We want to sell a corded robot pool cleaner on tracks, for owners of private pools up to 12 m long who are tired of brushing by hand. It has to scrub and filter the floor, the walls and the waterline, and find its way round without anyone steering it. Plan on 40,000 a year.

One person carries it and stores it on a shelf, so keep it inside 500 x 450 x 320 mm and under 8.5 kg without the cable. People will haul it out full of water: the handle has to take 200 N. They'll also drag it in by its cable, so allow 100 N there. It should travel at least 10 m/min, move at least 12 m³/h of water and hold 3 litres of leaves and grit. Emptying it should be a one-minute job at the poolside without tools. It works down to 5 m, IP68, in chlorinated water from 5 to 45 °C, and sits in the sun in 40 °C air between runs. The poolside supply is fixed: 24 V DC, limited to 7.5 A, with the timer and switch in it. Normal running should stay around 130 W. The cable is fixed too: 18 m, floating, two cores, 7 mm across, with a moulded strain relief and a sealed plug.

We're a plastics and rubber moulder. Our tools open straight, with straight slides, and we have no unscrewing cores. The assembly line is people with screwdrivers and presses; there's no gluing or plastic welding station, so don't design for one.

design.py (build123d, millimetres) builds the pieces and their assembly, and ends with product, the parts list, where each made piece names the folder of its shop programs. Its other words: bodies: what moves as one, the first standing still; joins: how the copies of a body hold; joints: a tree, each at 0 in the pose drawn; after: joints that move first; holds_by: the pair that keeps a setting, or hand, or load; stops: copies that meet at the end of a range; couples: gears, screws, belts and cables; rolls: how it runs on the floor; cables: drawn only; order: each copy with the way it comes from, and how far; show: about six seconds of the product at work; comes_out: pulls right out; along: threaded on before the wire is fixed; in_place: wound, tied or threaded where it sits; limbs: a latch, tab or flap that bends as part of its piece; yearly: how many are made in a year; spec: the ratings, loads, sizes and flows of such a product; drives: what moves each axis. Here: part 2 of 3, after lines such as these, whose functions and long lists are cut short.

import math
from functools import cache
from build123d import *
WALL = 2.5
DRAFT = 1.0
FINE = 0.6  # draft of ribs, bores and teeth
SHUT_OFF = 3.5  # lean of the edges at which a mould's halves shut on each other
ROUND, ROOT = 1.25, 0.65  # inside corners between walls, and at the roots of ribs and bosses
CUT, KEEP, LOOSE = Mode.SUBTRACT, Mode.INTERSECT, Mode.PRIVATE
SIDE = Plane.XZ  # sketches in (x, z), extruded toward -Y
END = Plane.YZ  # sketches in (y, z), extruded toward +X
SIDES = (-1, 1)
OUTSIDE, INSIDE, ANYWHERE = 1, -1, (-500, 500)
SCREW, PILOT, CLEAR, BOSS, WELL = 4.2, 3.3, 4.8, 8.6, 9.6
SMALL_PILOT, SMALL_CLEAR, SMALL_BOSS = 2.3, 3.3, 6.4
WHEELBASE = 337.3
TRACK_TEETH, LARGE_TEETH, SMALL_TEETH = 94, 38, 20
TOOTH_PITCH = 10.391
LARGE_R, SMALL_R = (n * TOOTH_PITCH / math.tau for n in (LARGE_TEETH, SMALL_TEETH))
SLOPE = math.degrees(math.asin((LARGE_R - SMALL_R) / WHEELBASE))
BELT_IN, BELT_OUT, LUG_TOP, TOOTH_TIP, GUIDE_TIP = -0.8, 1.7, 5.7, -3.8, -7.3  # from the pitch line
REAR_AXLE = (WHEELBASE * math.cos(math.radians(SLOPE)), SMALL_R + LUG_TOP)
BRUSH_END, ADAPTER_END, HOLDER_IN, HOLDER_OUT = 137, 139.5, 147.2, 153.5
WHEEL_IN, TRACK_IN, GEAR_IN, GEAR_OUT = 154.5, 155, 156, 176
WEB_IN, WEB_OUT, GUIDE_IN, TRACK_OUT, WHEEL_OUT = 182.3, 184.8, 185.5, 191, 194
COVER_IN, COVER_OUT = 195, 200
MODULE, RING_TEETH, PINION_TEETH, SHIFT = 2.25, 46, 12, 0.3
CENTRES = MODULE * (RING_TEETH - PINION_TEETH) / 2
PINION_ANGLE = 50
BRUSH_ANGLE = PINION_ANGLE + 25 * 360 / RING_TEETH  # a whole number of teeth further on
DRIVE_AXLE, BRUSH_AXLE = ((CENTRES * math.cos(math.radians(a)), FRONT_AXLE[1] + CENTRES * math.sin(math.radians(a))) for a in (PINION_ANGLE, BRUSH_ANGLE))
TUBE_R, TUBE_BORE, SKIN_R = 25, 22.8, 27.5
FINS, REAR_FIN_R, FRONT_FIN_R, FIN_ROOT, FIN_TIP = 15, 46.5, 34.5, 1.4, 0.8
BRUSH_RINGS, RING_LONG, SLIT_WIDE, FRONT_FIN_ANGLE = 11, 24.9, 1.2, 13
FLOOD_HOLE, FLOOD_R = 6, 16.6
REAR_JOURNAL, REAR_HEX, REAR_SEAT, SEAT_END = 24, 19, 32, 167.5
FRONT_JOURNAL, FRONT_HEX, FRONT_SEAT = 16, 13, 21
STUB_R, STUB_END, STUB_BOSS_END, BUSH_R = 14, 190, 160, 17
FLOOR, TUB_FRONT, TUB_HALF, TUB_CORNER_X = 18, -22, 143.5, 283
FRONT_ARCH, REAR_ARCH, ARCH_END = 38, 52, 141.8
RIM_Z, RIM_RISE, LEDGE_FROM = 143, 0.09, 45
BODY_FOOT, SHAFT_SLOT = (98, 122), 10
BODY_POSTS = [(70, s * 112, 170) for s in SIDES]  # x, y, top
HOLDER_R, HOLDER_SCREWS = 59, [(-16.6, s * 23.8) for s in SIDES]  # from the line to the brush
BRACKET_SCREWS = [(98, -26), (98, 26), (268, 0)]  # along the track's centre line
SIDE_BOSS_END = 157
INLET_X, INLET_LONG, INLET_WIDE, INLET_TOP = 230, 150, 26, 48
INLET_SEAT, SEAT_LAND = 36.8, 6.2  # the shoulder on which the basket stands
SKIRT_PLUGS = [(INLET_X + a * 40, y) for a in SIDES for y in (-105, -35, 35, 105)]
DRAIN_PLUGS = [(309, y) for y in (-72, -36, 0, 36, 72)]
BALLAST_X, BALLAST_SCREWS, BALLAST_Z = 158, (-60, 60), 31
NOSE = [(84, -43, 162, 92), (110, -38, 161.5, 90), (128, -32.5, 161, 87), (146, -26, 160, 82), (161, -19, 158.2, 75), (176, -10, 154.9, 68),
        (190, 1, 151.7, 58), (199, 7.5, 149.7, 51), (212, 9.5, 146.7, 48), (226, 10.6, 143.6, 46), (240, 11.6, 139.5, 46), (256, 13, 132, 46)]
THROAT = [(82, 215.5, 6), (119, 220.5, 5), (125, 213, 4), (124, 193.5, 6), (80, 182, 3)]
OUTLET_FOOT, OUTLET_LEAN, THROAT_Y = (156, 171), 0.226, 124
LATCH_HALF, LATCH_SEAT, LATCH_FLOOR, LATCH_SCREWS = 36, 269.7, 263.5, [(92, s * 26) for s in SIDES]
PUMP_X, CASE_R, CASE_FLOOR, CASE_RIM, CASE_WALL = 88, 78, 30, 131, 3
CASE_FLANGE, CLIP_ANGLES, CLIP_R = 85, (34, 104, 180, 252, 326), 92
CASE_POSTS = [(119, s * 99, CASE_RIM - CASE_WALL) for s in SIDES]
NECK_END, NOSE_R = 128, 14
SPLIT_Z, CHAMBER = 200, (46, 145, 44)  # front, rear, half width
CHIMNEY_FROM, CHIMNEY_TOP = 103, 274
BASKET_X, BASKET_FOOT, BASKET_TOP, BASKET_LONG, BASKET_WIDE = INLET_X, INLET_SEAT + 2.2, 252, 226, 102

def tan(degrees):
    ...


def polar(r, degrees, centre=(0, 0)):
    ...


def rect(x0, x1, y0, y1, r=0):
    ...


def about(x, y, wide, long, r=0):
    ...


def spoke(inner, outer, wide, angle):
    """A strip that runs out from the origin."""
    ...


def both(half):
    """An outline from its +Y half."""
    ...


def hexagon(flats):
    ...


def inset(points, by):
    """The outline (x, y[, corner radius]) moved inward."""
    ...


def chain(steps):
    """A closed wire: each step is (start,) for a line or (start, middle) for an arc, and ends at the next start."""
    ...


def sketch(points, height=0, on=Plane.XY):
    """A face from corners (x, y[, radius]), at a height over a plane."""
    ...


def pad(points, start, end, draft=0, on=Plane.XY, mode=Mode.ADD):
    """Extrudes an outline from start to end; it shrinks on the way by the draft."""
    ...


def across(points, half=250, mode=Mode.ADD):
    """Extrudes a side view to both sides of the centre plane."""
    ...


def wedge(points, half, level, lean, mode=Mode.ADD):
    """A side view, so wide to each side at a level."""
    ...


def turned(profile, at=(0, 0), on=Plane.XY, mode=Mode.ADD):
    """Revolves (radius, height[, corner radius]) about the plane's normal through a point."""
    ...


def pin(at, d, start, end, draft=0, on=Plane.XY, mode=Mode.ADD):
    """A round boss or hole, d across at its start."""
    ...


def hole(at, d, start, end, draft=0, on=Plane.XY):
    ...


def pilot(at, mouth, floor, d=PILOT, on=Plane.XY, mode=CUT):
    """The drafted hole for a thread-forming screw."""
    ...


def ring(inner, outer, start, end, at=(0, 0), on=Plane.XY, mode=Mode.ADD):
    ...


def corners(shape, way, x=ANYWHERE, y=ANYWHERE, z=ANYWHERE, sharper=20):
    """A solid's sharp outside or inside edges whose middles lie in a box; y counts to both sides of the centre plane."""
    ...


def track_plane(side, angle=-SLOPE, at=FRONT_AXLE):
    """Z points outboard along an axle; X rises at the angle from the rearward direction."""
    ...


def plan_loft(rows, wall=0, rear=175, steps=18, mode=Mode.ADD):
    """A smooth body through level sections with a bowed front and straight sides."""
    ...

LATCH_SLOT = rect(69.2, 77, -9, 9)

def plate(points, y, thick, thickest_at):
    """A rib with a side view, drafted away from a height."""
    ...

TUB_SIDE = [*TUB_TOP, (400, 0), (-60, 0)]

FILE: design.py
# ---------------------------------------------------------------- tracks and wheels: Z points outboard, X along the centre line

def on_loop(s, lift, z, share=1):
    """The point s along the track's pitch line from its front, lifted outward; the line has a share of its fitted length."""
    a, (large, small, base) = math.radians(SLOPE), (share * size for size in (LARGE_R, SMALL_R, WHEELBASE))
    wrap, run = large * (math.pi / 2 + a), base * math.cos(a)
    half = wrap + run + small * (math.pi / 2 - a)
    s = (s * 2 * half / (TRACK_TEETH * TOOTH_PITCH) + half) % (2 * half) - half
    t = abs(s)
    if t < wrap:
        x, y = polar(large + lift, 180 - math.degrees(t / large))
    elif t < wrap + run:
        x, y = polar(t - wrap, -SLOPE, polar(large + lift, 90 - SLOPE))
    else:
        x, y = polar(small + lift, math.degrees((half - t) / small), (base, 0))
    return x, math.copysign(y, s), z


def teardrop(lift, z, share=1):
    at = lambda r, angle, x: (*polar(share * r + lift, angle, (share * x, 0)), z)
    return Face(chain([(at(LARGE_R, 90 - SLOPE, 0), at(LARGE_R, 180, 0)), (at(LARGE_R, SLOPE - 90, 0),),
                       (at(SMALL_R, SLOPE - 90, WHEELBASE), at(SMALL_R, 0, WHEELBASE)), (at(SMALL_R, 90 - SLOPE, WHEELBASE),)]))


def track_teeth(tip, tip_half, z, share):
    steps = []
    for k in range(TRACK_TEETH):
        at = lambda along, lift: on_loop(k * TOOTH_PITCH + along, lift, z, share)
        steps += [(at(-2.9, BELT_IN),), (at(-tip_half, tip),), (at(tip_half, tip),), (at(2.9, BELT_IN), at(TOOTH_PITCH / 2, BELT_IN))]
    return Face(chain(steps))


def track_loop(share):
    tread = []
    for k in range(1, TRACK_TEETH, 2):
        at = lambda along, lift: on_loop(k * TOOTH_PITCH + along, lift, TRACK_IN, share)
        tread += [(at(-4.6, BELT_OUT), at(-2.6, BELT_OUT + 1.4)), (at(-1.2, LUG_TOP - 0.02),), (at(1.2, LUG_TOP - 0.02), at(2.6, BELT_OUT + 1.4)), (at(4.6, BELT_OUT), at(TOOTH_PITCH, BELT_OUT))]
    with BuildPart() as part:
        extrude(Face(chain(tread)), amount=TRACK_OUT - TRACK_IN, dir=(0, 0, 1))
        loft([teardrop(lift, z, share) for lift, z in ((LUG_TOP + 1, TRACK_IN - 1), (LUG_TOP + 1, TRACK_OUT - 3), (BELT_OUT + 1, TRACK_OUT + 1))], ruled=True, mode=KEEP)
        extrude(track_teeth(TOOTH_TIP, 2.4, TRACK_IN, share), amount=GUIDE_IN - TRACK_IN, dir=(0, 0, 1), mode=CUT)
        extrude(track_teeth(GUIDE_TIP, 2, GUIDE_IN, share), amount=TRACK_OUT - GUIDE_IN, dir=(0, 0, 1), mode=CUT)  # taller guide teeth
    return part.part


def make_track():
    """As it lies on the wheels: stretched by 20 mm, which gives about 45 N in each run."""
    return track_loop(1)


def sprocket(radius, teeth, z, less):
    steps = []
    for k in range(teeth):
        at = lambda along, lift: (*polar(radius + lift - less, math.degrees((k * TOOTH_PITCH + along) / radius)), z)
        steps += [(at(-3.3 - less, BELT_IN),), (at(-2.8 - less, TOOTH_TIP - 0.3),), (at(2.8 + less, TOOTH_TIP - 0.3),), (at(3.3 + less, BELT_IN), at(TOOTH_PITCH / 2, BELT_IN))]
    return Face(chain(steps))


def gear(teeth, tip, root, thick, z, phase=0):
    """Involute teeth, 20 degrees, so thick at the pitch circle."""
    pitch = MODULE * teeth / 2
    base, involute = pitch * math.cos(math.radians(20)), lambda a: math.tan(a) - a
    half = lambda r: math.degrees(thick / 2 / pitch + involute(math.radians(20)) - involute(math.acos(min(base / r, 1))))
    low, steps = max(root, base), []
    for k in range(teeth):
        at = lambda r, way: (*polar(r, phase + 360 * k / teeth + way * half(r)), z)
        steps += [(at(root, -1),)] * (root < base) + [(at(low, -1), at((low + tip) / 2, -1)), (at(tip, -1),), (at(tip, 1), at((low + tip) / 2, 1))]
        steps += [(at(low, 1),)] * (root < base) + [(at(root, 1),)]
    return Face(chain(steps))


TOOTH_THICK = MODULE * (math.pi / 2 + 2 * SHIFT * tan(20))
FLANGE_IN = TRACK_OUT + 0.5


def tyre(radius, teeth, flange):
    """The toothed rim, the groove for the guide teeth, the flange and the web."""
    floor = radius + GUIDE_TIP - 0.5
    loft([sprocket(radius, teeth, WHEEL_IN, (WEB_OUT - WHEEL_IN) * tan(FINE)), sprocket(radius, teeth, WEB_OUT, 0)], ruled=True)
    turned([(0, WEB_IN), (floor + 2, WEB_IN), (floor + 2, WEB_OUT), (floor, WEB_OUT, ROUND), (floor, FLANGE_IN, ROUND), (flange, FLANGE_IN), (flange - 0.1, WHEEL_OUT, 0.8), (0, WHEEL_OUT)])
    hollow(floor - 2.3, WHEEL_OUT, WEB_OUT, DRAFT)


def hollow(radius, mouth, floor, draft):
    """A round pocket with a rounded foot."""
    turned([(0, mouth), (radius, mouth), (radius - abs(floor - mouth) * tan(draft), floor, ROUND), (0, floor)], mode=CUT)


def hub(radius, inner, outer):
    """The side of a hub from one end to the other, rounded into both faces of the web."""
    return [(radius - taper(WEB_IN - inner), inner), (radius, WEB_IN, ROUND), (radius + 1.5, WEB_IN), (radius + 1.5, WEB_OUT), (radius, WEB_OUT, ROUND), (radius - 0.2, outer, 0.8)]


def wheel_windows():
    return [[polar(22, a + 45) + (7,), polar(49, a + 45 - 27) + (1.5,), polar(51.5, a + 45) + (40,), polar(49, a + 45 + 27) + (1.5,)] for a in range(0, 360, 90)]


def make_large_wheel():
    pitch, phase = MODULE * RING_TEETH / 2, -PINION_ANGLE - SLOPE
    taper = (WEB_IN - WHEEL_IN) * tan(0.55)
    with BuildPart() as part:
        tyre(LARGE_R, LARGE_TEETH, LARGE_R + 0.2)
        gaps = lambda z, more: gear(RING_TEETH, pitch + MODULE * (1.5 + SHIFT) + more, pitch - 1.3 + more, TOOTH_THICK + 0.1 + 2 * more, z, phase)
        loft([gaps(WHEEL_IN, taper), gaps(WEB_IN, 0)], ruled=True, mode=CUT)
        core = pin((pitch + 4, 0), 3.4, WHEEL_IN, WEB_IN + 0.8, 0.55, mode=LOOSE)  # lightens a tooth's root
        with PolarLocations(0, RING_TEETH, phase + 180 / RING_TEETH):
            add(core, mode=CUT)
        turned([(0, WHEEL_IN), *hub(BUSH_R + 3.3, WHEEL_IN, STUB_END - 0.3), (0, STUB_END - 0.3)])
        arm = pad(rect(19, 53.5, -0.8, 0.8), WEB_OUT - 1, WEB_OUT + 2.5, mode=LOOSE)
        with PolarLocations(0, 4):
            add(arm)
        add([pad(window, WEB_IN, WEB_OUT + 1, mode=LOOSE) for window in wheel_windows()], mode=CUT)
        hole((0, 0), 2 * BUSH_R + 0.5, STUB_END, WHEEL_IN, -FINE)
        hole((0, 0), 2 * BUSH_R + 2.4, WHEEL_IN, WHEEL_IN + 0.8, 45)
    return part.part


HEX_IN, HEX_END = 170.5, 188


def make_small_wheel():
    with BuildPart() as part:
        tyre(SMALL_R, SMALL_TEETH, SMALL_R - 1)
        hollow(SMALL_R + TOOTH_TIP - 2.9, WHEEL_IN, WEB_IN, FINE)
        turned([(0, HEX_IN), *hub(13.6, HEX_IN, HEX_END + WALL), (0, HEX_END + WALL)])
        pad(hexagon(REAR_HEX + 0.15), HEX_END, HEX_IN, -FINE, mode=CUT)
        hole((0, 0), CLEAR, HEX_END - 1, WHEEL_OUT)
    return part.part


COVER_CLIPS = [(125, -1), (240, 1)]  # place, and the way the barb points
COVER_PEGS = [(x, s * y) for x, y in ((135, 30), (230, 20)) for s in SIDES]
BRACKET_IN, BRACKET_OUT, BRACKET_WALL = 150, 184, 2


def make_side_cover():
    edge, inner = -1.8, COVER_OUT - WALL
    with BuildPart() as part:
        loft([teardrop(edge, COVER_IN), teardrop(edge - 0.1, COVER_IN + 1.6), teardrop(edge - 1, inner)], ruled=True)
        loft([teardrop(edge - 7, inner), teardrop(edge - 12, COVER_OUT)], ruled=True)
        loft([teardrop(edge - 7.8, COVER_IN), teardrop(edge - 12.8, inner)], ruled=True, mode=CUT)
        for s in SIDES:
            pad([(80, s * 35), (290, s * 13), (290, s * 14.4), (80, s * 36.4)], inner + 1, inner - 2.5)
        for at in COVER_PEGS:
            turned([(2.3, inner + 1), (3.9, inner + 1), (3.7, BRACKET_OUT), (2.5, BRACKET_OUT)], at)
        for x, way in COVER_CLIPS:
            catch = BRACKET_OUT - BRACKET_WALL  # the barb's tip slopes, so that the cover can be prised off
            clip = [(-1.8, inner + 1), (1.4, inner + 1), (0, BRACKET_OUT + 1), (0, catch), (0.5, catch), (1.1, catch - 0.7), (1.1, catch - 1.7), (-0.6, catch - 5.2), (-1.5, catch - 5.2)]
            loft([Face(chain([((x + way * u, s * (6 + (z - inner) * tan(FINE)), z),) for u, z in clip])) for s in SIDES], ruled=True)
    return part.part


def fin_profile(reach, first, z):
    """Hub and fins, which thin along the ring by their draft."""
    less, steps = z * tan(0.5), []
    hub, root, tip = SKIN_R - less, FIN_ROOT / 2 - less, FIN_TIP / 2 - less
    for k in range(FINS):
        at = lambda r, off: (*polar(r, 360 * k / FINS + first + math.degrees(math.asin(off / r))), z)
        steps += [(at(hub, -root),), (at(reach - less, -tip),), (at(reach - less, tip),), (at(hub, root), (*polar(hub, 360 * (k + 0.5) / FINS + first), z))]
    return Face(chain(steps))


def keyed(radius, half, floor, z):
    """A circle with two opposite notches."""
    x = math.sqrt(radius ** 2 - half ** 2)
    steps = [step for s in (1, -1) for step in (((s * x, -s * half, z),), ((s * floor, -s * half, z),), ((s * floor, s * half, z),), ((s * x, s * half, z), (0, s * radius, z)))]
    return Face(chain(steps))


def brush_ring(reach, first):
    """Soft TPE, Shore 50 A. 1 N folds the rear fins and under 3 N the front ones, so the tracks carry the robot at its 6.6 N under water too."""
    fins_end, bore = RING_LONG - SLIT_WIDE, TUBE_R - 0.4  # stretched 2 % on its tube
    with BuildPart() as part:
        loft([fin_profile(reach, first, z) for z in (0, fins_end)], ruled=True)
        pin((0, 0), 2 * SKIN_R - 0.6, fins_end, RING_LONG)
        loft([keyed(bore - e, 2 + e, TUBE_R - 1.7 - e, z) for z, e in ((0, 0), (RING_LONG, RING_LONG * tan(0.5)))], ruled=True, mode=CUT)
        hole((0, 0), 2 * TUBE_R + 1.2, 0, 2.5, 45)  # leads it onto the tube
    return part.part


def make_rear_brush():
    return brush_ring(REAR_FIN_R, -SLOPE)


def make_active_brush():
    return brush_ring(FRONT_FIN_R, FRONT_FIN_ANGLE)


# ---------------------------------------------------------------- bushings, rollers and their holders

KEY_WIDE, KEY_FOOT = 3.7, STUB_END - 9
BUSH_FLANGE = WHEEL_IN - 0.4
PINION_FLOOR = GEAR_OUT - WALL
PLUG_IN, REAR_BOSS, FRONT_BOSS = BRUSH_END - 22, HEX_END - 14, PINION_FLOOR - 11
TUBE_HOLE, TUBE_HOLE_AT, PLUG_CATCH = 6, BRUSH_END - 17, BRUSH_END - 14.8


def taper(length):
    return length * tan(FINE)


def make_front_bushing():
    foot = BUSH_FLANGE - WALL
    with BuildPart() as part:
        turned([(STUB_R + 0.1 + taper(STUB_END - foot), foot), (BUSH_R + 3.5, foot), (BUSH_R + 3.5, BUSH_FLANGE), (BUSH_R + taper(STUB_END - BUSH_FLANGE), BUSH_FLANGE),
                (BUSH_R, STUB_END - 0.6), (BUSH_R - 0.6, STUB_END), (STUB_R + 0.1, STUB_END)])
        for s in SIDES:
            pad(rect(s * (STUB_R - 2.4), s * (STUB_R + 1.5), -KEY_WIDE / 2, KEY_WIDE / 2), STUB_END, KEY_FOOT, FINE)
    return part.part


def make_retaining_disc():
    under, floor = STUB_END + 0.1, STUB_BOSS_END + WALL
    with BuildPart() as part:
        turned([(CLEAR / 2, STUB_BOSS_END), (WELL / 2 + 2, STUB_BOSS_END), (WELL / 2 + 2.4, under), (BUSH_R + 5, under), (BUSH_R + 5, under + WALL, 1),
                (WELL / 2 + 0.4, under + WALL), (WELL / 2, floor), (CLEAR / 2, floor)])
        for s in SIDES:
            pad(rect(-KEY_WIDE / 2, KEY_WIDE / 2, s * (STUB_R - 3), s * (STUB_R - 0.2)), under + 1, STUB_END - 5, FINE)
    return part.part


def make_rear_bushing():
    foot, top, bore = 145, SEAT_END + WALL, REAR_JOURNAL / 2 + 0.2
    seat = REAR_SEAT / 2 + (SEAT_END - 138) * tan(0.5) - 0.06
    with BuildPart() as part:
        turned([(bore, foot + 0.5), (bore + 0.5, foot), (seat - 1.8, foot), (seat - 1.5, SEAT_END), (seat + 2.8, SEAT_END), (seat + 2.8, top), (bore - taper(top - foot), top)])
        fin = pad(rect(seat - 2.6, seat - 0.03, -1, 1), SEAT_END, foot, 0.5, mode=LOOSE)
        with PolarLocations(0, 12):
            add(fin)
        for s in SIDES:  # keys in the seat's mouth
            pad(rect(7, 14.5, s * (REAR_JOURNAL / 2 - 1.6), s * (REAR_JOURNAL / 2 + 0.5)), SEAT_END, foot, 0.5)
    return part.part


def make_brush_bushing():
    foot, bore = ADAPTER_END + 0.5, FRONT_JOURNAL / 2 + 0.2
    with BuildPart() as part:
        turned([(bore + 0.4, foot), (13, foot), (13, foot + WALL), (FRONT_SEAT / 2 + 0.03, foot + WALL), (FRONT_SEAT / 2 + 0.03 - taper(10.5), HOLDER_OUT - 0.5),
                (FRONT_SEAT / 2 - 0.6, HOLDER_OUT), (bore - taper(13), HOLDER_OUT), (bore, foot + 0.4)])
    return part.part


def tube_section(z):
    """Two beads key the skin outside and the adapters inside."""
    return keyed(TUBE_R, 2.1, TUBE_R - 2, z), keyed(TUBE_BORE, 4, TUBE_BORE - 1.9, z)


def make_brush_tube():
    outside, inside = tube_section(-BRUSH_END)
    with BuildPart() as part:
        extrude(outside, amount=2 * BRUSH_END, dir=(0, 0, 1))
        extrude(inside, amount=2 * BRUSH_END, dir=(0, 0, 1), mode=CUT)
        for s in SIDES:  # for the adapters' barbs
            hole((0, s * TUBE_HOLE_AT), TUBE_HOLE, -TUBE_R, TUBE_R, on=SIDE)
    return part.part


def barb_window(side, mode):
    """The mould reaches the barb through the flange."""
    section = lambda up, lean: sketch(rect(-1.7 - lean, 1.7 + lean, side * (TUBE_BORE - 0.6 - taper(up)), side * (TUBE_BORE + 1 + lean)), PLUG_CATCH + up)
    return loft([section(up, up * tan(SHUT_OFF)) for up in (0, ADAPTER_END + 1 - PLUG_CATCH)], ruled=True, mode=mode)


def adapter_plug():
    """Keyed into the tube, with a barb on each of two tongues, and the flange."""
    less, fit = taper(BRUSH_END - PLUG_IN), TUBE_BORE - 0.2
    loft([keyed(fit - e, 4.2 + e, fit - 1.9 - e, z) for z, e in ((PLUG_IN, less), (BRUSH_END, 0))], ruled=True)
    for s in SIDES:
        barb = [(fit - 1, PLUG_CATCH), (TUBE_BORE + 0.8, PLUG_CATCH), (TUBE_BORE + 0.8, PLUG_CATCH - 1), (fit - 0.3, PLUG_CATCH - 4), (fit - 1, PLUG_CATCH - 4)]
        pad([(s * r, z) for r, z in barb], -1.5, 1.5, on=END)
        for x in (-4.6, 4.6):
            pad(about(x, s * fit, 2.2, 9), PLUG_IN, BRUSH_END, FINE, mode=CUT)
    loft([keyed(fit - 2.3 + e, 6.4 - e, fit - 4.2 + e, z) for z, e in ((PLUG_IN, less), (BRUSH_END, 0))], ruled=True, mode=CUT)
    pin((0, 0), 2 * SKIN_R, BRUSH_END, ADAPTER_END)
    for s in SIDES:
        barb_window(s, CUT)
    for k in range(4):  # the roller floods and drains through them
        hole(polar(FLOOD_R, 45 + 90 * k), FLOOD_HOLE, BRUSH_END, ADAPTER_END)


def make_rear_adapter():
    with BuildPart() as part:
        adapter_plug()
        pin((0, 0), REAR_JOURNAL + 0.1, ADAPTER_END, HEX_IN - 0.2, FINE)
        pad(hexagon(REAR_HEX), HEX_END, HEX_IN - 0.2, -FINE)
        turned([(0, BRUSH_END), (9.5, BRUSH_END), (9.1, HEX_IN - 3), (7.3, HEX_IN - 3), (7.1, HEX_END - WALL), (BOSS / 2 + 0.1, HEX_END - WALL),
                (BOSS / 2 - 0.1, REAR_BOSS), (0, REAR_BOSS)], mode=CUT)
        pilot((0, 0), HEX_END, REAR_BOSS)
    return part.part


def make_brush_adapter():
    with BuildPart() as part:
        adapter_plug()
        pin((0, 0), FRONT_JOURNAL, ADAPTER_END, GEAR_IN - 0.2, FINE)
        pad(hexagon(FRONT_HEX), PINION_FLOOR, GEAR_IN - 0.2, -FINE)
        turned([(0, BRUSH_END), (5, BRUSH_END), (4.8, GEAR_IN - 3), (3.9, GEAR_IN - 3), (3.7, FRONT_BOSS), (0, FRONT_BOSS)], mode=CUT)
        pilot((0, 0), PINION_FLOOR, FRONT_BOSS)
    return part.part


def pinion_teeth():
    pitch, less = MODULE * PINION_TEETH / 2, (GEAR_OUT - GEAR_IN) * tan(0.55)
    teeth = lambda z, e: gear(PINION_TEETH, pitch + MODULE * (1 + SHIFT) - e, pitch - MODULE * (1.25 - SHIFT) - e, TOOTH_THICK - 0.2 - 2 * e, z)
    loft([teeth(GEAR_IN, 0), teeth(GEAR_OUT, less)], ruled=True)
    hole((0, 0), CLEAR, PINION_FLOOR - 1, GEAR_OUT)


SHAFT, SHAFT_FLAT = 8, 3


def flatted_bore(floor, mouth):
    """For an 8 mm shaft with two flats."""
    def section(z, more):
        r, x = SHAFT / 2 + more, SHAFT_FLAT + more
        y = math.sqrt(r * r - x * x)
        return Face(chain([step for s in (1, -1) for step in (((s * x, -s * y, z),), ((s * x, s * y, z), (0, s * r, z)))]))
    loft([section(floor, 0.03), section(mouth, 0.03 + abs(floor - mouth) * tan(0.5))], ruled=True, mode=CUT)


def make_drive_pinion():
    with BuildPart() as part:
        pinion_teeth()
        flatted_bore(PINION_FLOOR, GEAR_IN)
        for k in range(6):
            hole(polar(7.9, 60 * k), 3.8, GEAR_IN, PINION_FLOOR, FINE)
    return part.part


def make_brush_pinion():
    with BuildPart() as part:
        pinion_teeth()
        pad(hexagon(FRONT_HEX + 0.15), PINION_FLOOR, GEAR_IN, -FINE, mode=CUT)
    return part.part


def boss_cup(at, foot, top, play=0):
    """Sits over a side boss of the chassis, with the screw's seat."""
    if top <= SIDE_BOSS_END + WALL:
        pin(at, BOSS + 5.6, foot, top, FINE)
    else:
        pin(at, BOSS + 5.2, foot, top, -FINE)
    hole(at, BOSS + 0.15 + play, SIDE_BOSS_END, foot - 3, -FINE)
    hole(at, CLEAR + play / 2, SIDE_BOSS_END - 1, top + 1)


def make_brush_holder():
    plate, eye = HOLDER_IN + WALL, ADAPTER_END + 0.5 + WALL
    with BuildPart() as part:
        turned([(BUSH_R + 4, HOLDER_IN), (HOLDER_R, HOLDER_IN), (HOLDER_R - 0.1, HOLDER_OUT), (HOLDER_R - 2, HOLDER_OUT), (HOLDER_R - 2.1, plate), (BUSH_R + 4, plate)])
        turned([(0, eye), (12.9, eye), (13, HOLDER_IN), (13, plate), (12.9, HOLDER_OUT), (0, HOLDER_OUT)], (CENTRES, 0))
        hole((CENTRES, 0), FRONT_SEAT, eye, HOLDER_OUT, FINE)
        for s in SIDES:  # the drive's nose passes, on either side
            hole(polar(CENTRES, s * (BRUSH_ANGLE - PINION_ANGLE)), 2 * NOSE_R + 1.6, HOLDER_IN, plate)
        for angle in (-95, -50, 50, 95):
            pad([polar(BUSH_R + 4.6, angle - 2), polar(HOLDER_R - 1.4, angle - 0.75), polar(HOLDER_R - 1.4, angle + 0.75), polar(BUSH_R + 4.6, angle + 2)], plate, HOLDER_OUT - 0.9)
        for at in HOLDER_SCREWS:
            boss_cup(at, plate, SIDE_BOSS_END + WALL)
    return part.part


BRACKET = both([(x, LARGE_R + TOOTH_TIP - 1.2 - x * tan(SLOPE), 10) for x in (84, 284)])


def make_side_bracket():
    """Guides both runs of the track and takes the side cover's clips."""
    face = BRACKET_OUT - BRACKET_WALL
    with BuildPart() as part:
        pad(BRACKET, BRACKET_IN, BRACKET_OUT, DRAFT)
        pad(inset(BRACKET, BRACKET_WALL), BRACKET_IN, face, DRAFT, mode=CUT)
        for at in BRACKET_SCREWS:
            boss_cup(at, BRACKET_IN + 2, face + 1, play=1.3 if at == BRACKET_SCREWS[-1] else 0)  # the near pair locates
            hole(at, WELL, SIDE_BOSS_END + WALL, BRACKET_OUT, -FINE)
        for x, way in COVER_CLIPS:
            pad(rect(x - 3.2 * way, x + 0.1 * way, -6.4, 6.4), face, BRACKET_OUT, mode=CUT)
        for at in COVER_PEGS:
            pin(at, 4.7, BRACKET_OUT, BRACKET_OUT + 2.5, 8)
            hole(at, 2, face, BRACKET_OUT + 1)
    return part.part


# ---------------------------------------------------------------- rubber, ballast and floats

def plug(at, foot, neck, way=1, d=5):
    """A mushroom that is pulled through a hole."""
    turned([(0, foot), (d / 2 - 0.03, foot), (d / 2 - 0.03, neck), (d / 2 + 0.7, neck), (d / 2 + 0.7, neck + way * 0.8), (d / 2 - 1, neck + way * 3), (0, neck + way * 3)], at)


def make_skirt():
    frame = about(INLET_X, 0, 92, 250, 3)
    with BuildPart() as part:
        pad(frame, FLOOR - 2, FLOOR)
        pad(inset(frame, 12), FLOOR - 2, FLOOR, mode=CUT)
        add([pad(about(INLET_X + s * 44.5, 24.4 * (k - 4.5), 2, 23), FLOOR - 2, 4, 2, mode=LOOSE) for s in SIDES for k in range(10)])
        add([pad(about(INLET_X + 28 * k, s * 123.5, 26.6, 2), FLOOR - 2, 4, 2, mode=LOOSE) for s in SIDES for k in (-1, 0, 1)])
        for at in SKIRT_PLUGS:
            plug(at, FLOOR, FLOOR + WALL)
    return part.part


DRAIN_FOOT, DRAIN_REAR = 52, 316.5


def make_drain_flap():
    with BuildPart() as plugs:
        for at in DRAIN_PLUGS:
            plug(at, 70, 85, 1)
            pin(at, 6.4, 82, 89)
            pin(at, 6.4, 89, 91, 35)
        ring(REAR_ARCH - 5, REAR_ARCH + WALL + 0.05, -90, 90, REAR_AXLE, SIDE, CUT)
        for at in DRAIN_PLUGS:
            pin(at, 4.94, 70, 89)
        pin(REAR_AXLE, 2 * REAR_ARCH - 2, -90, 90, on=SIDE, mode=CUT)
    with BuildPart() as part:
        ring(REAR_ARCH - 1.8, REAR_ARCH, -80, 80, REAR_AXLE, SIDE)
        pad(rect(270, DRAIN_REAR, -90, 90), DRAIN_FOOT, 100, mode=KEEP)
        add(plugs.part)
    return part.part


BALLAST, BALLAST_CORNER, BALLAST_HOLE = (24, 170, 3), 4, 5


def make_ballast():
    with BuildPart() as part:
        with BuildSketch():
            RectangleRounded(*BALLAST[:2], BALLAST_CORNER)
            with Locations(*((0, y) for y in BALLAST_SCREWS)):
                Circle(BALLAST_HOLE / 2, mode=CUT)
        extrude(amount=BALLAST[2])
    return part.part


FLOAT_HIGH, NOSE_FLOAT_FOOT = 48, 151


def make_float():
    """Pushed onto a screw well of the trim; it balances the drive motor."""
    with BuildPart() as part:
        pad(rect(-13, 13, -58, 21, 4), 0, FLOAT_HIGH, -DRAFT)
        hole((0, 0), WELL + 2.8, 0, FLOAT_HIGH, -FINE)
    return part.part

def make_nose_float():
    """Fills the nose, sits on the two body posts and plugs the drive shaft's slot."""
    x, y, top = BODY_POSTS[-1]
    with BuildPart() as part:
        pad(both([(-30, 160), (40, 160), (40, y + 15), (x + 13, y + 13, 8), (x + 13, y - 13, 8), (40, y - 15)]), NOSE_FLOAT_FOOT, top, DRAFT)
        pad(rect(-30, 39, -135, 135, 4), top, 184, DRAFT)
        pad(rect(-30, 38, 62, 134, 4), 184, 206, DRAFT)
        plan_loft(NOSE, WALL + 1.5, mode=KEEP)
        for s in SIDES:  # feet on the chassis's ledge
            pad(about(35.5, s * 148, 7, 10, 2), NOSE_FLOAT_FOOT, RIM_Z, DRAFT)
        across(TUB_SIDE, mode=CUT)
        pad(about(DRIVE_AXLE[0], TUB_HALF + 1.2, SHAFT_SLOT + 1.6, 7, 2), NOSE_FLOAT_FOOT, DRIVE_AXLE[1] + NOSE_R + 1, DRAFT)
        pad(about(DRIVE_AXLE[0], TUB_HALF + 5, SHAFT_SLOT + 0.8, 11, 2), NOSE_FLOAT_FOOT, RIM_Z - 1.5, DRAFT)
        for x, y, top in BODY_POSTS:
            hole((x, y), 9.4, top, NOSE_FLOAT_FOOT, -DRAFT)
    return part.part


# ---------------------------------------------------------------- motor unit

PUMP = (PUMP_X, 0)
SUMP_R, SHELF, CASE_UNDER, LID_TOP = 40, 84, CASE_RIM - 4.5, CASE_RIM + CASE_WALL
NECK_FROM, NECK_BORE, NECK_R, NECK_EARS, EAR_LONG, EAR_ANGLES = 14, 22.6, 25.3, 31, 12, (0, 81, 180, 261)
FLANGE_SCREWS = [polar(NECK_EARS, angle) for angle in EAR_ANGLES]
DRIVE_PLANE = track_plane(1, 0, DRIVE_AXLE)
MANIFOLD_LEGS = [(PUMP_X + x, y) for x, y in ((33, 33.5), (33, -33.5), (-33, 33.5))]
LEG_FOOT, BOARD_TOP, BOARD_THICK = LID_TOP + 12, CASE_RIM - 10, 1.6
BOARD_SCREWS = [polar(r, a) for r, a in ((63, -88), (63, 0), (63, 88), (41, -45), (41, 45))]
SOCKET_AT, SERVO_SOCKET_AT, DESICCANT_AT = (57, -52), (57, 52), (PUMP_X, -57)
SOCKETS, SOCKET_SEAT, SOCKET_FLAT = (SOCKET_AT, SERVO_SOCKET_AT), LID_TOP + 2, 5.2
PUMP_SCREWS = [polar(20, 45 + 90 * k) for k in range(4)]
GEARBOX_SCREWS = [polar(17.5, 45 + 90 * k) for k in range(4)]
GEARMOTOR_LONG, PUMP_MOTOR_LONG, PUMP_MOTOR_CAP = 102, 90, 3
RIDGE, CLIP_HALF, CLIP_PINCH = 1.1, 8, 0.25
SEAL_R, SEAL_HIGH, PUMP_SEAL_IN = 11, 6, LID_TOP + 2
SPIGOT_R, RING_GAP, RING_DEEP, PANEL_RING = CASE_R - CASE_WALL - 0.3, 2.35, 3.7, 1.5  # O-rings 149 x 3 and 15 x 2
RING_TOP = CASE_RIM - 2.5  # the ring lies under a shoulder of the lid, so that it stays in its bore when warm air lifts the lid
RING_SEAT, HOOP_WALL, HOOP_TOP = RING_TOP - RING_DEEP, 2.6, LID_TOP + 15


def radial(angle):
    """X runs out from the pump's axis."""
    return Plane((PUMP_X, 0, 0), (*polar(1, angle), 0), (0, 0, 1))


def clip_tabs(split, face):
    ridge = face + math.copysign(RIDGE, face - split)
    for angle in CLIP_ANGLES:
        pad(rect(CASE_FLANGE - 4, CLIP_R, -10.5, 10.5), split, face, DRAFT, on=radial(angle))
        pad(rect(CASE_FLANGE, CLIP_R - 0.1, -9.5, 9.5), face, ridge, on=radial(angle))
        for s in SIDES:  # keep the clip from sliding along the rim
            pad(rect(CASE_FLANGE - 0.5, CLIP_R - 0.2, s * (CLIP_HALF + 0.3), s * 10.3), face, face + math.copysign(RIDGE + 2, face - split), DRAFT, on=radial(angle))


def neck_zone(mode):
    """The neck's blind end leans, for the mould."""
    low, high, lean = DRIVE_AXLE[1] - 35, DRIVE_AXLE[1] + 35, 35 * tan(DRAFT)
    return pad([(NECK_FROM + lean, low), (200, low), (200, high), (NECK_FROM - lean, high)], -60, 70, on=END, mode=mode)


def neck_bore(mode=CUT):
    return pin((0, 0), 2 * NECK_BORE, NECK_END, NECK_FROM + CASE_WALL, 0.5, DRIVE_PLANE, mode)


def case_room(mode=CUT):
    inner = CASE_R - CASE_WALL
    return turned([(0, CASE_FLOOR + CASE_WALL), (SUMP_R - CASE_WALL - 1, CASE_FLOOR + CASE_WALL, 3), (SUMP_R - CASE_WALL, SHELF + CASE_WALL, 5),
                   (inner - 0.8, SHELF + CASE_WALL, 3), (inner, CASE_RIM), (0, CASE_RIM)], PUMP, mode=mode)


def make_motor_case():
    with BuildPart() as neck:
        pin((0, 0), 2 * NECK_R, NECK_END, 0, -0.5, DRIVE_PLANE)
        neck_zone(KEEP)
        for s in SIDES:
            pad(rect(s * (NECK_R - 1.5), s * (NECK_EARS - 2.5), 0, 3), NECK_END - EAR_LONG, NECK_END, on=DRIVE_PLANE)
        for angle in EAR_ANGLES[1::2]:
            pad(spoke(NECK_R - 1.5, NECK_EARS - 2.5, 3.2, angle), NECK_END, NECK_END - EAR_LONG, -FINE, on=DRIVE_PLANE)
        for at in FLANGE_SCREWS:
            pin(at, BOSS, NECK_END, NECK_END - EAR_LONG, -FINE, on=DRIVE_PLANE)
            pilot(at, NECK_END, NECK_END - EAR_LONG - 1, on=DRIVE_PLANE)
    with BuildPart() as part:
        turned([(0, CASE_FLOOR), (SUMP_R - 1, CASE_FLOOR, 6), (SUMP_R, SHELF, 2), (CASE_R - 0.8, SHELF, 6), (CASE_R, RING_SEAT - 2.8), (CASE_R + 2, RING_SEAT - 0.8), (CASE_R + 2.1, CASE_UNDER),
                (CASE_FLANGE - 0.1, CASE_UNDER), (CASE_FLANGE, CASE_RIM), (0, CASE_RIM)], PUMP)
        add(neck.part)
        clip_tabs(CASE_RIM, CASE_UNDER)
        for x, y, z in CASE_POSTS:
            angle, r = math.degrees(math.atan2(y, x - PUMP_X)), math.hypot(x - PUMP_X, y)
            pad([(CASE_FLANGE - 3, -12), (r + 8, -6.5, 6), (r + 8, 6.5, 6), (CASE_FLANGE - 3, 12)], z, z + CASE_WALL, on=radial(angle))
            hole((x, y), CLEAR + 0.4, z, z + CASE_WALL)
        case_room()
        neck_bore()
        bore = SPIGOT_R + RING_GAP  # the O-ring is squeezed across, so the clips carry none of its force
        turned([(0, RING_SEAT), (bore - 0.03, RING_SEAT), (bore + 0.03, CASE_RIM - 0.6), (bore + 0.4, CASE_RIM), (0, CASE_RIM)], PUMP, mode=CUT)
        rest = CASE_RIM - PUMP_MOTOR_LONG + PUMP_MOTOR_CAP - 0.2
        for angle in range(30, 360, 60):  # at depth the pump motor stands on them, as a strut between lid and floor
            pad(rect(14, SUMP_R - 2.2, -1.1, 1.1), CASE_FLOOR + 2, rest, FINE, on=radial(angle))
        for s in SIDES:  # hold the desiccant clear of the motors
            pad(about(DESICCANT_AT[0] + s * 19, DESICCANT_AT[1], 2, 16), SHELF + 2, SHELF + 14, FINE)
    return part.part


def flatted(radius, flat):
    """A circle with one flat."""
    y = math.sqrt(radius ** 2 - flat ** 2)
    return Face(chain([((flat, y, 0), (-radius, 0, 0)), ((flat, -y, 0),)]))


def make_case_lid():
    seat, land, shoulder = PUMP_SEAL_IN, RING_SEAT - 0.5, SPIGOT_R + RING_GAP - 0.2
    with BuildPart() as part:
        pin(PUMP, 2 * CASE_FLANGE, CASE_RIM, LID_TOP)
        turned([(SPIGOT_R - 2.5, CASE_RIM), (SPIGOT_R + 0.05, CASE_RIM), (SPIGOT_R - 0.03, land), (SPIGOT_R - 0.9, land - 2.5), (SPIGOT_R - 2.4, land - 2.5)], PUMP)
        lean = taper(HOOP_TOP - LID_TOP)  # a hoop, and two gussets at each clip, keep the rim flat against pressure from inside
        turned([(CASE_R, LID_TOP), (CASE_R + HOOP_WALL, LID_TOP), (CASE_R + HOOP_WALL - lean, HOOP_TOP), (CASE_R + lean, HOOP_TOP)], PUMP)
        fillet(corners(part.part, INSIDE), ROUND)
        turned([(SPIGOT_R - 1, CASE_RIM), (shoulder, CASE_RIM), (shoulder - 0.05, RING_TOP), (SPIGOT_R - 1, RING_TOP)], PUMP)
        clip_tabs(CASE_RIM, LID_TOP)
        gusset = [(CASE_R + 0.5, LID_TOP), (CLIP_R - 0.2, LID_TOP), (CLIP_R - 0.25, LID_TOP + RIDGE + 2), (CASE_R + 1, HOOP_TOP - 0.5), (CASE_R + 0.5, HOOP_TOP - 0.5)]
        for angle in CLIP_ANGLES:
            add([radial(angle).location * plate(gusset, s * (CLIP_HALF + 1.3), 2, LID_TOP) for s in SIDES])
        pin(PUMP, 2 * SEAL_R + 6.2, LID_TOP, seat + SEAL_HIGH, DRAFT)
        for angle in (quarter + s * 15 for quarter in range(0, 360, 90) for s in SIDES):  # against the water's pressure at 5 m
            pad(rect(SEAL_R + 2, CASE_R + 1, -1.1, 1.1), LID_TOP, seat + SEAL_HIGH, DRAFT, on=radial(angle))
            pad(rect(SEAL_R + 5, SHROUD_R - 2, -1.1, 1.1), LID_TOP, VANE_TOP, DRAFT, on=radial(angle))  # a vane: it keeps the water in the pump's mouth from turning with the impeller
        for at in MANIFOLD_LEGS:
            pin(at, BOSS, LEG_FOOT, LID_TOP, -FINE)
            pilot(at, LEG_FOOT, LID_TOP - 0.5)
        for x, y in BOARD_SCREWS:
            pin((PUMP_X + x, y), SMALL_BOSS, BOARD_TOP, CASE_RIM, -FINE)
            pilot((PUMP_X + x, y), BOARD_TOP, CASE_RIM - 0.5, SMALL_PILOT)
        turned([(0, CASE_RIM), (11.1, CASE_RIM), (11.1, CASE_RIM + 2.1), (6, CASE_RIM + 2.1), (6, seat), (SEAL_R - 0.04, seat), (SEAL_R - 0.04, seat + SEAL_HIGH - 0.6),
                (SEAL_R + 0.4, seat + SEAL_HIGH), (0, seat + SEAL_HIGH)], PUMP, mode=CUT)  # the motor's pilot, and a seal 8 x 22 x 6
        for x, y in PUMP_SCREWS:
            hole((PUMP_X + x, y), 4.3, CASE_RIM, LID_TOP)
        for x, y in SOCKETS:  # a seat with a groove for the O-ring; the flat keeps the socket from turning
            pin((x, y), 25, LID_TOP, SOCKET_SEAT)
            ring(7.5, 10.2, SOCKET_SEAT - PANEL_RING, SOCKET_SEAT, (x, y), mode=CUT)
            extrude(flatted(6.1, SOCKET_FLAT + 0.1).moved(Pos(x, y, CASE_RIM)), amount=SOCKET_SEAT - CASE_RIM, dir=(0, 0, 1), mode=CUT)
    return part.part


def make_case_clip():
    """X points away from the case, Y up, Z along the rim. The jaws close toward their tips and pinch the ridges."""
    half, reach = (LID_TOP - CASE_UNDER) / 2 + RIDGE, CASE_FLANGE - CLIP_R
    barb = half - RIDGE + 0.05
    jaw = [(0.1, half + 0.1), (reach - 0.15, half - CLIP_PINCH), (reach - 0.15, barb), (reach - 1.2, barb), (reach - 3.8, half + 0.7), (reach - 3.8, half + 1.8), (2.1, half + 1.8, 1.5)]
    with BuildPart() as part:
        for s in SIDES:
            pad(both(jaw), 0, s * CLIP_HALF, 0.5)
    return part.part


# The nose reaches to the large wheel, so that the bearing lies in the chassis's wall, close behind the pinion
FLANGE_OUT, FLANGE_RIBS, GEARBOX_PILOT, NOSE_END, BEARING_WIDE = NECK_END + 4, NECK_END + 9, 2.1, WHEEL_IN - 1, 7
DRIVE_SEAL_IN = NOSE_END - SEAL_HIGH - 0.5
BEARING_IN = DRIVE_SEAL_IN - 1.4 - BEARING_WIDE


def make_drive_flange():
    edge, shoulder, pilot_end = NECK_R + 2.7, BEARING_IN + BEARING_WIDE, NECK_END + GEARBOX_PILOT
    with BuildPart() as part:
        turned([(NECK_R + 0.2, NECK_END), (NECK_R + 0.35, NECK_END - 3), (edge - 0.1, NECK_END - 3), (edge, NECK_END)])
        for angle in EAR_ANGLES:
            pad(spoke(0, 40, 14, angle), NECK_END - 4, NECK_END, mode=CUT)
        turned([(0, NECK_END), (edge, NECK_END), (edge - 0.15, FLANGE_RIBS), (edge - 2.4, FLANGE_RIBS), (edge - 2.55, FLANGE_OUT),
                (NOSE_R + 0.22, FLANGE_OUT), (NOSE_R, NOSE_END - 0.8), (NOSE_R - 0.8, NOSE_END), (0, NOSE_END)])
        for angle, at in zip(EAR_ANGLES, FLANGE_SCREWS):
            pin(at, BOSS + 0.8, NECK_END, FLANGE_RIBS, DRAFT)
            pad(spoke(NOSE_R - 1, edge - 1, 2.4, angle), FLANGE_OUT - 1, FLANGE_RIBS, DRAFT)
            hole(at, CLEAR, FLANGE_RIBS, NECK_END, -FINE)
        ring(22.9, 25.5, NECK_END, NECK_END + 1.55, mode=CUT)  # for an O-ring 46 x 2
        turned([(0, NECK_END), (12.62, NECK_END), (12.58, pilot_end), (11.5, pilot_end), (11.4, BEARING_IN), (11.02, BEARING_IN + 0.4), (10.955, shoulder), (8.5, shoulder), (8.5, DRIVE_SEAL_IN),
                (SEAL_R - 0.04, DRIVE_SEAL_IN), (SEAL_R - 0.04, NOSE_END - 0.5), (SEAL_R + 0.4, NOSE_END), (0, NOSE_END)], mode=CUT)  # the gearbox's pilot, a bearing 608 and a seal 8 x 22 x 6
        for at in GEARBOX_SCREWS:
            hole(at, 3.3, NECK_END, FLANGE_OUT)
    return part.part


BOARD_IN, BOARD_OUT, BOARD_ANGLE, BOARD_HOLE = 35, 70, 96, 3.2
BOARD_PLUGS = {"supply": (7, -48), "pump": (55, -26), "drive": (2, 50), "servo": (31, 54)}  # from the pump's axis; the poles lie along Y


def make_control_board():
    at = lambda r, a: (*polar(r, a), 0)
    with BuildPart() as part:
        extrude(Face(chain([(at(BOARD_IN, -BOARD_ANGLE),), (at(BOARD_OUT, -BOARD_ANGLE), at(BOARD_OUT, 0)), (at(BOARD_OUT, BOARD_ANGLE),), (at(BOARD_IN, BOARD_ANGLE), at(BOARD_IN, 0))])), amount=BOARD_THICK, dir=(0, 0, 1))
        with Locations(*BOARD_SCREWS):
            Hole(BOARD_HOLE / 2)
    return part.part


SHROUD_R, SHROUD_FOOT, BLADE_FOOT, BLADE_RISE, BLADE_SWEEP, BLADE_THICK, HUB_R, HUB_FOOT, HUB_TOP = 35, 148.5, 156.5, 9.4, 96, 2.6, 7.8, 150, 168
SHROUD_WALL, BLADE_EDGE, BLADE_TIP, BLADE_CAMBER, VANE_TOP = 3.4, 1, 1.6, 0.3, BLADE_FOOT - 4.5


def blade_plane(share):
    return Plane.XZ.rotated((0, 0, -BLADE_SWEEP * share))


def blade_height(share):
    """The blade's middle line: it meets the water at a shallow pitch and steepens toward its trailing edge."""
    return BLADE_FOOT + BLADE_RISE * share * (1 - BLADE_CAMBER * (1 - share))


def blade():
    """One cambered blade, thinned toward both edges and its tip."""
    thick = lambda t, most: BLADE_EDGE + (most - BLADE_EDGE) * 4 * t * (1 - t)
    span = [(HUB_R - 1.5, BLADE_THICK), (SHROUD_R - 1, BLADE_TIP)]
    section = lambda t: sketch([(r, blade_height(t) + s * thick(t, most) / 2) for s in SIDES for r, most in span[::-s]], on=blade_plane(t))
    return loft([section(k / 6) for k in range(7)], mode=LOOSE)


def make_impeller():
    with BuildPart() as part:
        for end in (HUB_FOOT, HUB_TOP):  # drafted both ways from the blades' middle
            pin((0, 0), 2 * HUB_R, blade_height(0.5), end, 0.55)
        vane = blade()
        with PolarLocations(0, 3):
            add(vane)
        flatted_bore(HUB_TOP - WALL, HUB_FOOT)
        hole((0, 0), 4.3, HUB_TOP - 3, HUB_TOP)
    return part.part


# ---------------------------------------------------------------- manifold and baffle

DUCT_WALL, DUCT_X, DUCT_END, FLAP_SEAT = 2.2, (80, 128), THROAT_Y - 0.3, 66
CHAMBER_FOOT, CHAMBER_ROOF, DUCT_HIGH = 182, 232, 21
SERVO = (18, 44, -10, 30, 10)  # x from, to, y from, to, half height
MANIFOLD_SCREWS = [(x, s * 49.5) for x in (73, 137) for s in SIDES]
FLAP_PLUGS = (-10, 10)
DUCT_MID = sum(DUCT_X) / 2
BAFFLE_AXIS, BAFFLE_R, BAFFLE_TILT = (0, SPLIT_Z), 26.7, 60
# Upright, the baffle's two shutters close the side ports and the water leaves by the chimney.
# Tilted, its blade lies from wall to wall: it shuts off the chimney and turns the whole stream into one port.
VALVE_R, PORT_WALL, PORT_X, PORT_HALF, VALVE_GAP = 24.4, 1.8, (62, 130), 12.2, 0.4
BAFFLE_THICK, SHUTTER_WEB, WEB_INSET = 3.2, 5, 12
TROUGH_DEEP = BAFFLE_R + 0.8 + DUCT_WALL
FLAP_LAP = 3  # the step in each duct on which its flap shuts
SIDE_FLAP_Y = FLAP_SEAT + 8
CHIMNEY = rect(CHIMNEY_FROM, CHAMBER[1] - 1.6, 1.6 - CHAMBER[2], CHAMBER[2] - 1.6, 6)
RAMP_FROM, RAMP_RISE, GUARD_PITCH = 89, 16, 12.5
# The way from the chamber into the chimney: a ramp at 45 degrees leads the water round the corner
CHIMNEY_THROAT = [(RAMP_FROM, CHAMBER_ROOF - DUCT_WALL), (CHIMNEY[1][0] - 2.8, CHAMBER_ROOF - DUCT_WALL), (CHIMNEY[1][0] - 2.9, CHAMBER_ROOF),
                  (RAMP_FROM + RAMP_RISE, CHAMBER_ROOF - DUCT_WALL + RAMP_RISE)]


def duct_ends(way):
    """Both mouths lean away from the split."""
    wedge(rect(0, 200, SPLIT_Z, SPLIT_Z + way * 40), DUCT_END, SPLIT_Z, -way * SHUT_OFF, KEEP)


def manifold_form(way, depth, wall):
    """What lies below (-1) or above (1) the split: chamber, both ducts with their flap seats, and the servo's pocket."""
    front, rear, half = CHAMBER
    deep, more = lambda d: SPLIT_Z + way * (d - wall), DUCT_WALL - wall + 0.25
    with BuildPart() as part:
        pad(inset(rect(front, rear, -half, half, 6), wall), SPLIT_Z, deep(depth), DRAFT)
        if way < 0:  # the baffle swings through a trough
            floor, lean = deep(TROUGH_DEEP), wall + (TROUGH_DEEP - wall) * tan(DRAFT)
            wedge([(front + wall, SPLIT_Z), (rear - wall, SPLIT_Z), (rear - lean, floor), (front + lean, floor)], VALVE_R - VALVE_GAP + DUCT_WALL - wall, CHAMBER_FOOT + DUCT_WALL, SHUT_OFF)
        pad(rect(DUCT_X[0] + FLAP_LAP + wall, DUCT_X[1] - FLAP_LAP - wall, -FLAP_SEAT - 1, FLAP_SEAT + 1), SPLIT_Z, deep(DUCT_HIGH - FLAP_LAP), DRAFT)
        for s in SIDES:
            pad(rect(DUCT_X[0] + wall, DUCT_X[1] - wall, s * (FLAP_SEAT - DUCT_WALL + wall), s * (DUCT_END + 2)), SPLIT_Z, deep(DUCT_HIGH), DRAFT)
        duct_ends(way)
        pad(rect(SERVO[0] - more, SERVO[1] + 0.25 if wall else front + 1, SERVO[2] - more, SERVO[3] + more), SPLIT_Z, deep(SERVO[4] + DUCT_WALL + 0.05), DRAFT)
        pad(inset(rect(35.8, 38.7, SERVO[2] - 7.4, SERVO[3] + 7.4), wall - DUCT_WALL), SPLIT_Z, deep(9.2 + DUCT_WALL), DRAFT)  # the servo's ears
        if wall:
            exit_y = SERVO[3] + DUCT_WALL + 0.3
            turned([(0, 1 - SERVO[3]), (2.5, 1 - SERVO[3]), (2.5, -exit_y), (0, -exit_y - 2.5)], (SERVO[0] + 6, SPLIT_Z), SIDE)  # its lead
            pin(BAFFLE_AXIS, 10.4, SERVO[1], front + 4, on=END)
            turned([(0, rear - 4), (4.2, rear - 4), (4.2, rear + 0.1), (0, rear + 4)], BAFFLE_AXIS, END)
    return part.part


def manifold_half(way, depth):
    add(manifold_form(way, depth, 0))
    add(manifold_form(way, depth, DUCT_WALL), mode=CUT)


def valve_walls(way, depth):
    """Part the pump's stream from the two side passages; each has half of a port."""
    with BuildPart() as walls:
        for s in SIDES:
            pad(rect(CHAMBER[0] + 1.3, CHAMBER[1] - 1.3, s * VALVE_R, s * (VALVE_R + PORT_WALL)), SPLIT_Z, SPLIT_Z + way * (depth - 1), -FINE)
        pad(rect(*PORT_X, -CHAMBER[2], CHAMBER[2]), SPLIT_Z, SPLIT_Z + way * PORT_HALF, FINE, mode=CUT)
    return walls.part


def manifold_ears(start, end):
    for x, y in MANIFOLD_SCREWS:
        pad(rect(x - 4.8, x + 4.8, math.copysign(CHAMBER[2] - 1.5, y), y + math.copysign(4.8, y), 1), start, end)


def make_manifold():
    with BuildPart() as dams:  # bring each duct's mouth to the outline of the outlet's throat
        for s in SIDES:
            pad(rect(DUCT_X[0] + 1, DUCT_X[1] - 1, s * (DUCT_END - 3), s * (DUCT_END + 1)), SPLIT_Z - DUCT_HIGH + 1, SPLIT_Z, FINE)
        duct_ends(-1)
        across([(DUCT_X[0], 170), (DUCT_X[1], 170), (DUCT_X[1], THROAT[3][1] + 1), (DUCT_X[0], THROAT[4][1])], mode=KEEP)
    with BuildPart() as part:
        pin(PUMP, 2 * (SHROUD_R + SHROUD_WALL), SHROUD_FOOT, CHAMBER_FOOT, -FINE)
        manifold_half(-1, SPLIT_Z - CHAMBER_FOOT)
        turned([(0, CHAMBER_FOOT), (SHROUD_R - 0.15, CHAMBER_FOOT), (SHROUD_R + 0.15, SHROUD_FOOT + 4, 10), (SHROUD_R + 1.5, SHROUD_FOOT, 2), (SHROUD_R + SHROUD_WALL, SHROUD_FOOT),
                (SHROUD_R + SHROUD_WALL, SHROUD_FOOT - 1), (0, SHROUD_FOOT - 1)], PUMP, mode=CUT)  # the shroud's bore, with a rounded mouth
        add(valve_walls(-1, SPLIT_Z - CHAMBER_FOOT))
        add(dams.part)
        manifold_ears(SPLIT_Z - WALL, SPLIT_Z)
        for at in MANIFOLD_SCREWS:
            pin(at, BOSS - 0.6, SPLIT_Z - 11, SPLIT_Z - WALL, -FINE)
            pilot(at, SPLIT_Z, SPLIT_Z - 12)
        for at in MANIFOLD_LEGS:
            leg = Vector(at) - Vector(PUMP)
            pad(rect(SHROUD_R + 2, leg.length - WELL / 2, -1.1, 1.1), CHAMBER_FOOT, LEG_FOOT + WALL, FINE, on=radial(math.degrees(math.atan2(leg.Y, leg.X))))
            pin(at, WELL + 3.6, LEG_FOOT, CHAMBER_FOOT + 1, -FINE)
            turned([(0, LEG_FOOT), (CLEAR / 2, LEG_FOOT), (CLEAR / 2, LEG_FOOT + WALL), (WELL / 2, LEG_FOOT + WALL), (WELL / 2 + 0.35, CHAMBER_FOOT + 3), (0, CHAMBER_FOOT + 3)], at, mode=CUT)
    return part.part


def chimney_throat(mode):
    return wedge(CHIMNEY_THROAT, VALVE_R - VALVE_GAP, CHAMBER_ROOF - DUCT_WALL, -SHUT_OFF, mode)


def make_water_tube():
    high = CHAMBER_ROOF - SPLIT_Z
    with BuildPart() as throat:
        chimney_throat(Mode.ADD)
        for y in (-GUARD_PITCH, 0, GUARD_PITCH):  # three fins are left in it as a finger guard
            pad(rect(*CHAMBER[:2], y - 1, y + 1), CHAMBER_ROOF + RAMP_RISE, SPLIT_Z, FINE, mode=CUT)
    with BuildPart() as part:
        manifold_half(1, high)
        add(valve_walls(1, high))
        manifold_ears(SPLIT_Z, SPLIT_Z + WALL)
        for at in MANIFOLD_SCREWS:
            hole(at, CLEAR, SPLIT_Z, SPLIT_Z + WALL)
        pad(CHIMNEY, CHAMBER_ROOF, CHIMNEY_TOP, FINE)
        foot, head = RAMP_FROM - 1, RAMP_FROM - 1 + RAMP_RISE
        wedge([(foot, CHAMBER_ROOF), (head, CHAMBER_ROOF), (head, CHAMBER_ROOF + RAMP_RISE)], VALVE_R - VALVE_GAP + DUCT_WALL, CHAMBER_ROOF, -SHUT_OFF)
        pad(inset(CHIMNEY, DUCT_WALL), CHIMNEY_TOP, CHAMBER_ROOF, FINE, mode=CUT)
        chimney_throat(Mode.ADD)
        add(throat.part, mode=CUT)
        for s in SIDES:
            for x in FLAP_PLUGS:
                hole((DUCT_MID + x, s * SIDE_FLAP_Y), 4, SPLIT_Z + DUCT_HIGH - 3, SPLIT_Z + DUCT_HIGH)
    return part.part


def make_side_flap():
    roof, seat = DUCT_HIGH - DUCT_WALL, FLAP_SEAT + 0.4
    with BuildPart() as part:
        pad([(seat, -roof + 1), (seat + 1.4, -roof + 1), (seat + 1.5, roof - 1.5), (SIDE_FLAP_Y + 5, roof - 1.5), (SIDE_FLAP_Y + 5, roof), (seat, roof)], -20.6, 20.6, on=END)
        for x in FLAP_PLUGS:
            plug((x, SIDE_FLAP_Y), roof, DUCT_HIGH, 1, 4)
    return part.part


SPLINE_R, SPLINE_ROOT, SPLINE_TEETH, SPLINE_END = 3, 2.7, 25, 50  # the standard 25T servo spline
BAFFLE_FRONT, BAFFLE_REAR = CHAMBER[0] + DUCT_WALL + 0.6, CHAMBER[1] - DUCT_WALL - 0.8


def spline_section(more):
    tooth = ((SPLINE_ROOT, -0.4), (SPLINE_R, -0.12), (SPLINE_R, 0.12), (SPLINE_ROOT, 0.4))
    return sketch([polar(r + more, 360 * (k + share) / SPLINE_TEETH) for k in range(SPLINE_TEETH) for r, share in tooth], SERVO[1], END)


def make_baffle():
    front, rear, face = BAFFLE_FRONT, BAFFLE_REAR, VALVE_R - VALVE_GAP
    start, end = PORT_X[0] + VALVE_GAP, PORT_X[1] - VALVE_GAP
    with BuildPart() as part:
        for way in SIDES:  # drafted both ways from the axis
            pad(rect(front + 0.2, rear - 0.1, -BAFFLE_THICK / 2, BAFFLE_THICK / 2), 0, way * BAFFLE_R, FINE)
            for s in SIDES:
                pad(rect(start, end, s * (face - DUCT_WALL), s * face), 0, way * (PORT_HALF - VALVE_GAP / 2), FINE)
            for x in (start + WEB_INSET, end - WEB_INSET):
                pad(about(x, 0, DUCT_WALL, 2 * face - DUCT_WALL), 0, way * SHUTTER_WEB / 2, FINE)
        turned([(0, SERVO[1] + 1), (4.5, SERVO[1] + 1), (5, SERVO[1] + 1.5), (5, SPLINE_END + 2), (0, SPLINE_END + 2.4)], on=END)
        turned([(0, rear - 3.4), (5.5, rear - 3), (5.5, rear - 0.1), (4, rear), (4, CHAMBER[1]), (2, CHAMBER[1]), (2, rear), (0, rear)], on=END)
        extrude(spline_section(0.02), amount=SPLINE_END - SERVO[1], dir=(1, 0, 0), mode=CUT)
    return part.part


# ---------------------------------------------------------------- latch

LATCH_FOOT, LATCH_STRAP, LATCH_NECK, LATCH_BEND, LATCH_LIFT = LATCH_SEAT - 2, 78.8, 85, 274.2, 11
LATCH_UNDER = [(62, 271), (64.1, 271), (64.2, 272.6), (72, LATCH_BEND - 0.6), (LATCH_NECK - 0.4, LATCH_BEND - 0.6), (LATCH_NECK, LATCH_FOOT), (98, LATCH_FOOT)]
LATCH_HOOK, LATCH_CATCH, LATCH_BARB = LATCH_SLOT[1][0] - 0.3, LATCH_FLOOR - WALL - 0.3, 7


def latch_window(floor, mode):
    # The mould reaches the barb through it
    return wedge([(LATCH_HOOK - 0.2, floor), (LATCH_HOOK + 3, floor), (LATCH_HOOK + 4.5, 280), (LATCH_HOOK - 0.4, 280)], LATCH_BARB, LATCH_CATCH, SHUT_OFF, mode)


def make_latch():
    hook, catch = LATCH_HOOK, LATCH_CATCH
    top = [(98, LATCH_FOOT + 2), (LATCH_NECK + 1.7, LATCH_FOOT + 2), (LATCH_NECK + 1.3, LATCH_BEND + 0.6), (77.6, LATCH_BEND + 0.6), (77.4, 276.2), (62.2, 274.4, 0.8)]
    with BuildPart() as part:
        across([*LATCH_UNDER, *top], LATCH_HALF + 1)
        pad(rect(55, 105, -LATCH_HALF, LATCH_HALF), LATCH_FOOT, 280, DRAFT, mode=KEEP)
        barb = [(hook - 2.1, LATCH_BEND), (hook + 0.05, LATCH_BEND), (hook - 0.2, catch), (hook + 2, catch - 0.35), (hook + 2, catch - 1.1), (hook - 0.7, catch - 5.5), (hook - 1.7, catch - 5.5)]
        wedge(barb, LATCH_BARB, catch, SHUT_OFF)
        latch_window(catch, CUT)
        pad(both([(LATCH_STRAP, 29), (LATCH_NECK + 2.2, 29), (LATCH_NECK + 2.2, 20), (105, 20)]), LATCH_FOOT, 280, -DRAFT, mode=CUT)  # leaves two springy straps
        for at in LATCH_SCREWS:
            hole(at, SMALL_CLEAR, LATCH_FOOT, LATCH_FOOT + 2)
    return part.part


# ---------------------------------------------------------------- filter basket

BASKET_DRAFT, BASKET_WALL, BASKET_FLANGE = 0.75, 2.2, 237.5
PANEL_Z, PANEL_HIGH, LONG_PANEL, SHORT_PANEL, PANEL_LAP, PANEL_RIM, PANEL_THICK, PANEL_SKIRT, MESH = 142, 156, 178, 66, 5, 2, 2.6, 9, 0.5
DOOR_HINGE, DOOR_KNUCKLE, BAIL_HINGE, PIVOT = (BASKET_X - 51.6, BASKET_FOOT), 103.8, (BASKET_X, 245), 3
DOOR_UNDER, DOOR_COLLAR, CATCH_Z = INLET_SEAT, 66, 50
INLET_PLUGS = [(INLET_X - 11, y) for y in (-50, 0, 50)]
BAIL_IN, BAIL_ARM = BASKET_LONG / 2 + 3.3, 8.6
BASKET_GATES, GATE_ROOM = [(BASKET_X + s * (BASKET_WIDE - BASKET_WALL) / 2, s * 92) for s in SIDES], 1


def basket_plan(z, wall=0):
    return inset(about(BASKET_X, 0, BASKET_WIDE, BASKET_LONG, 6), wall + (BASKET_TOP - z) * tan(BASKET_DRAFT))
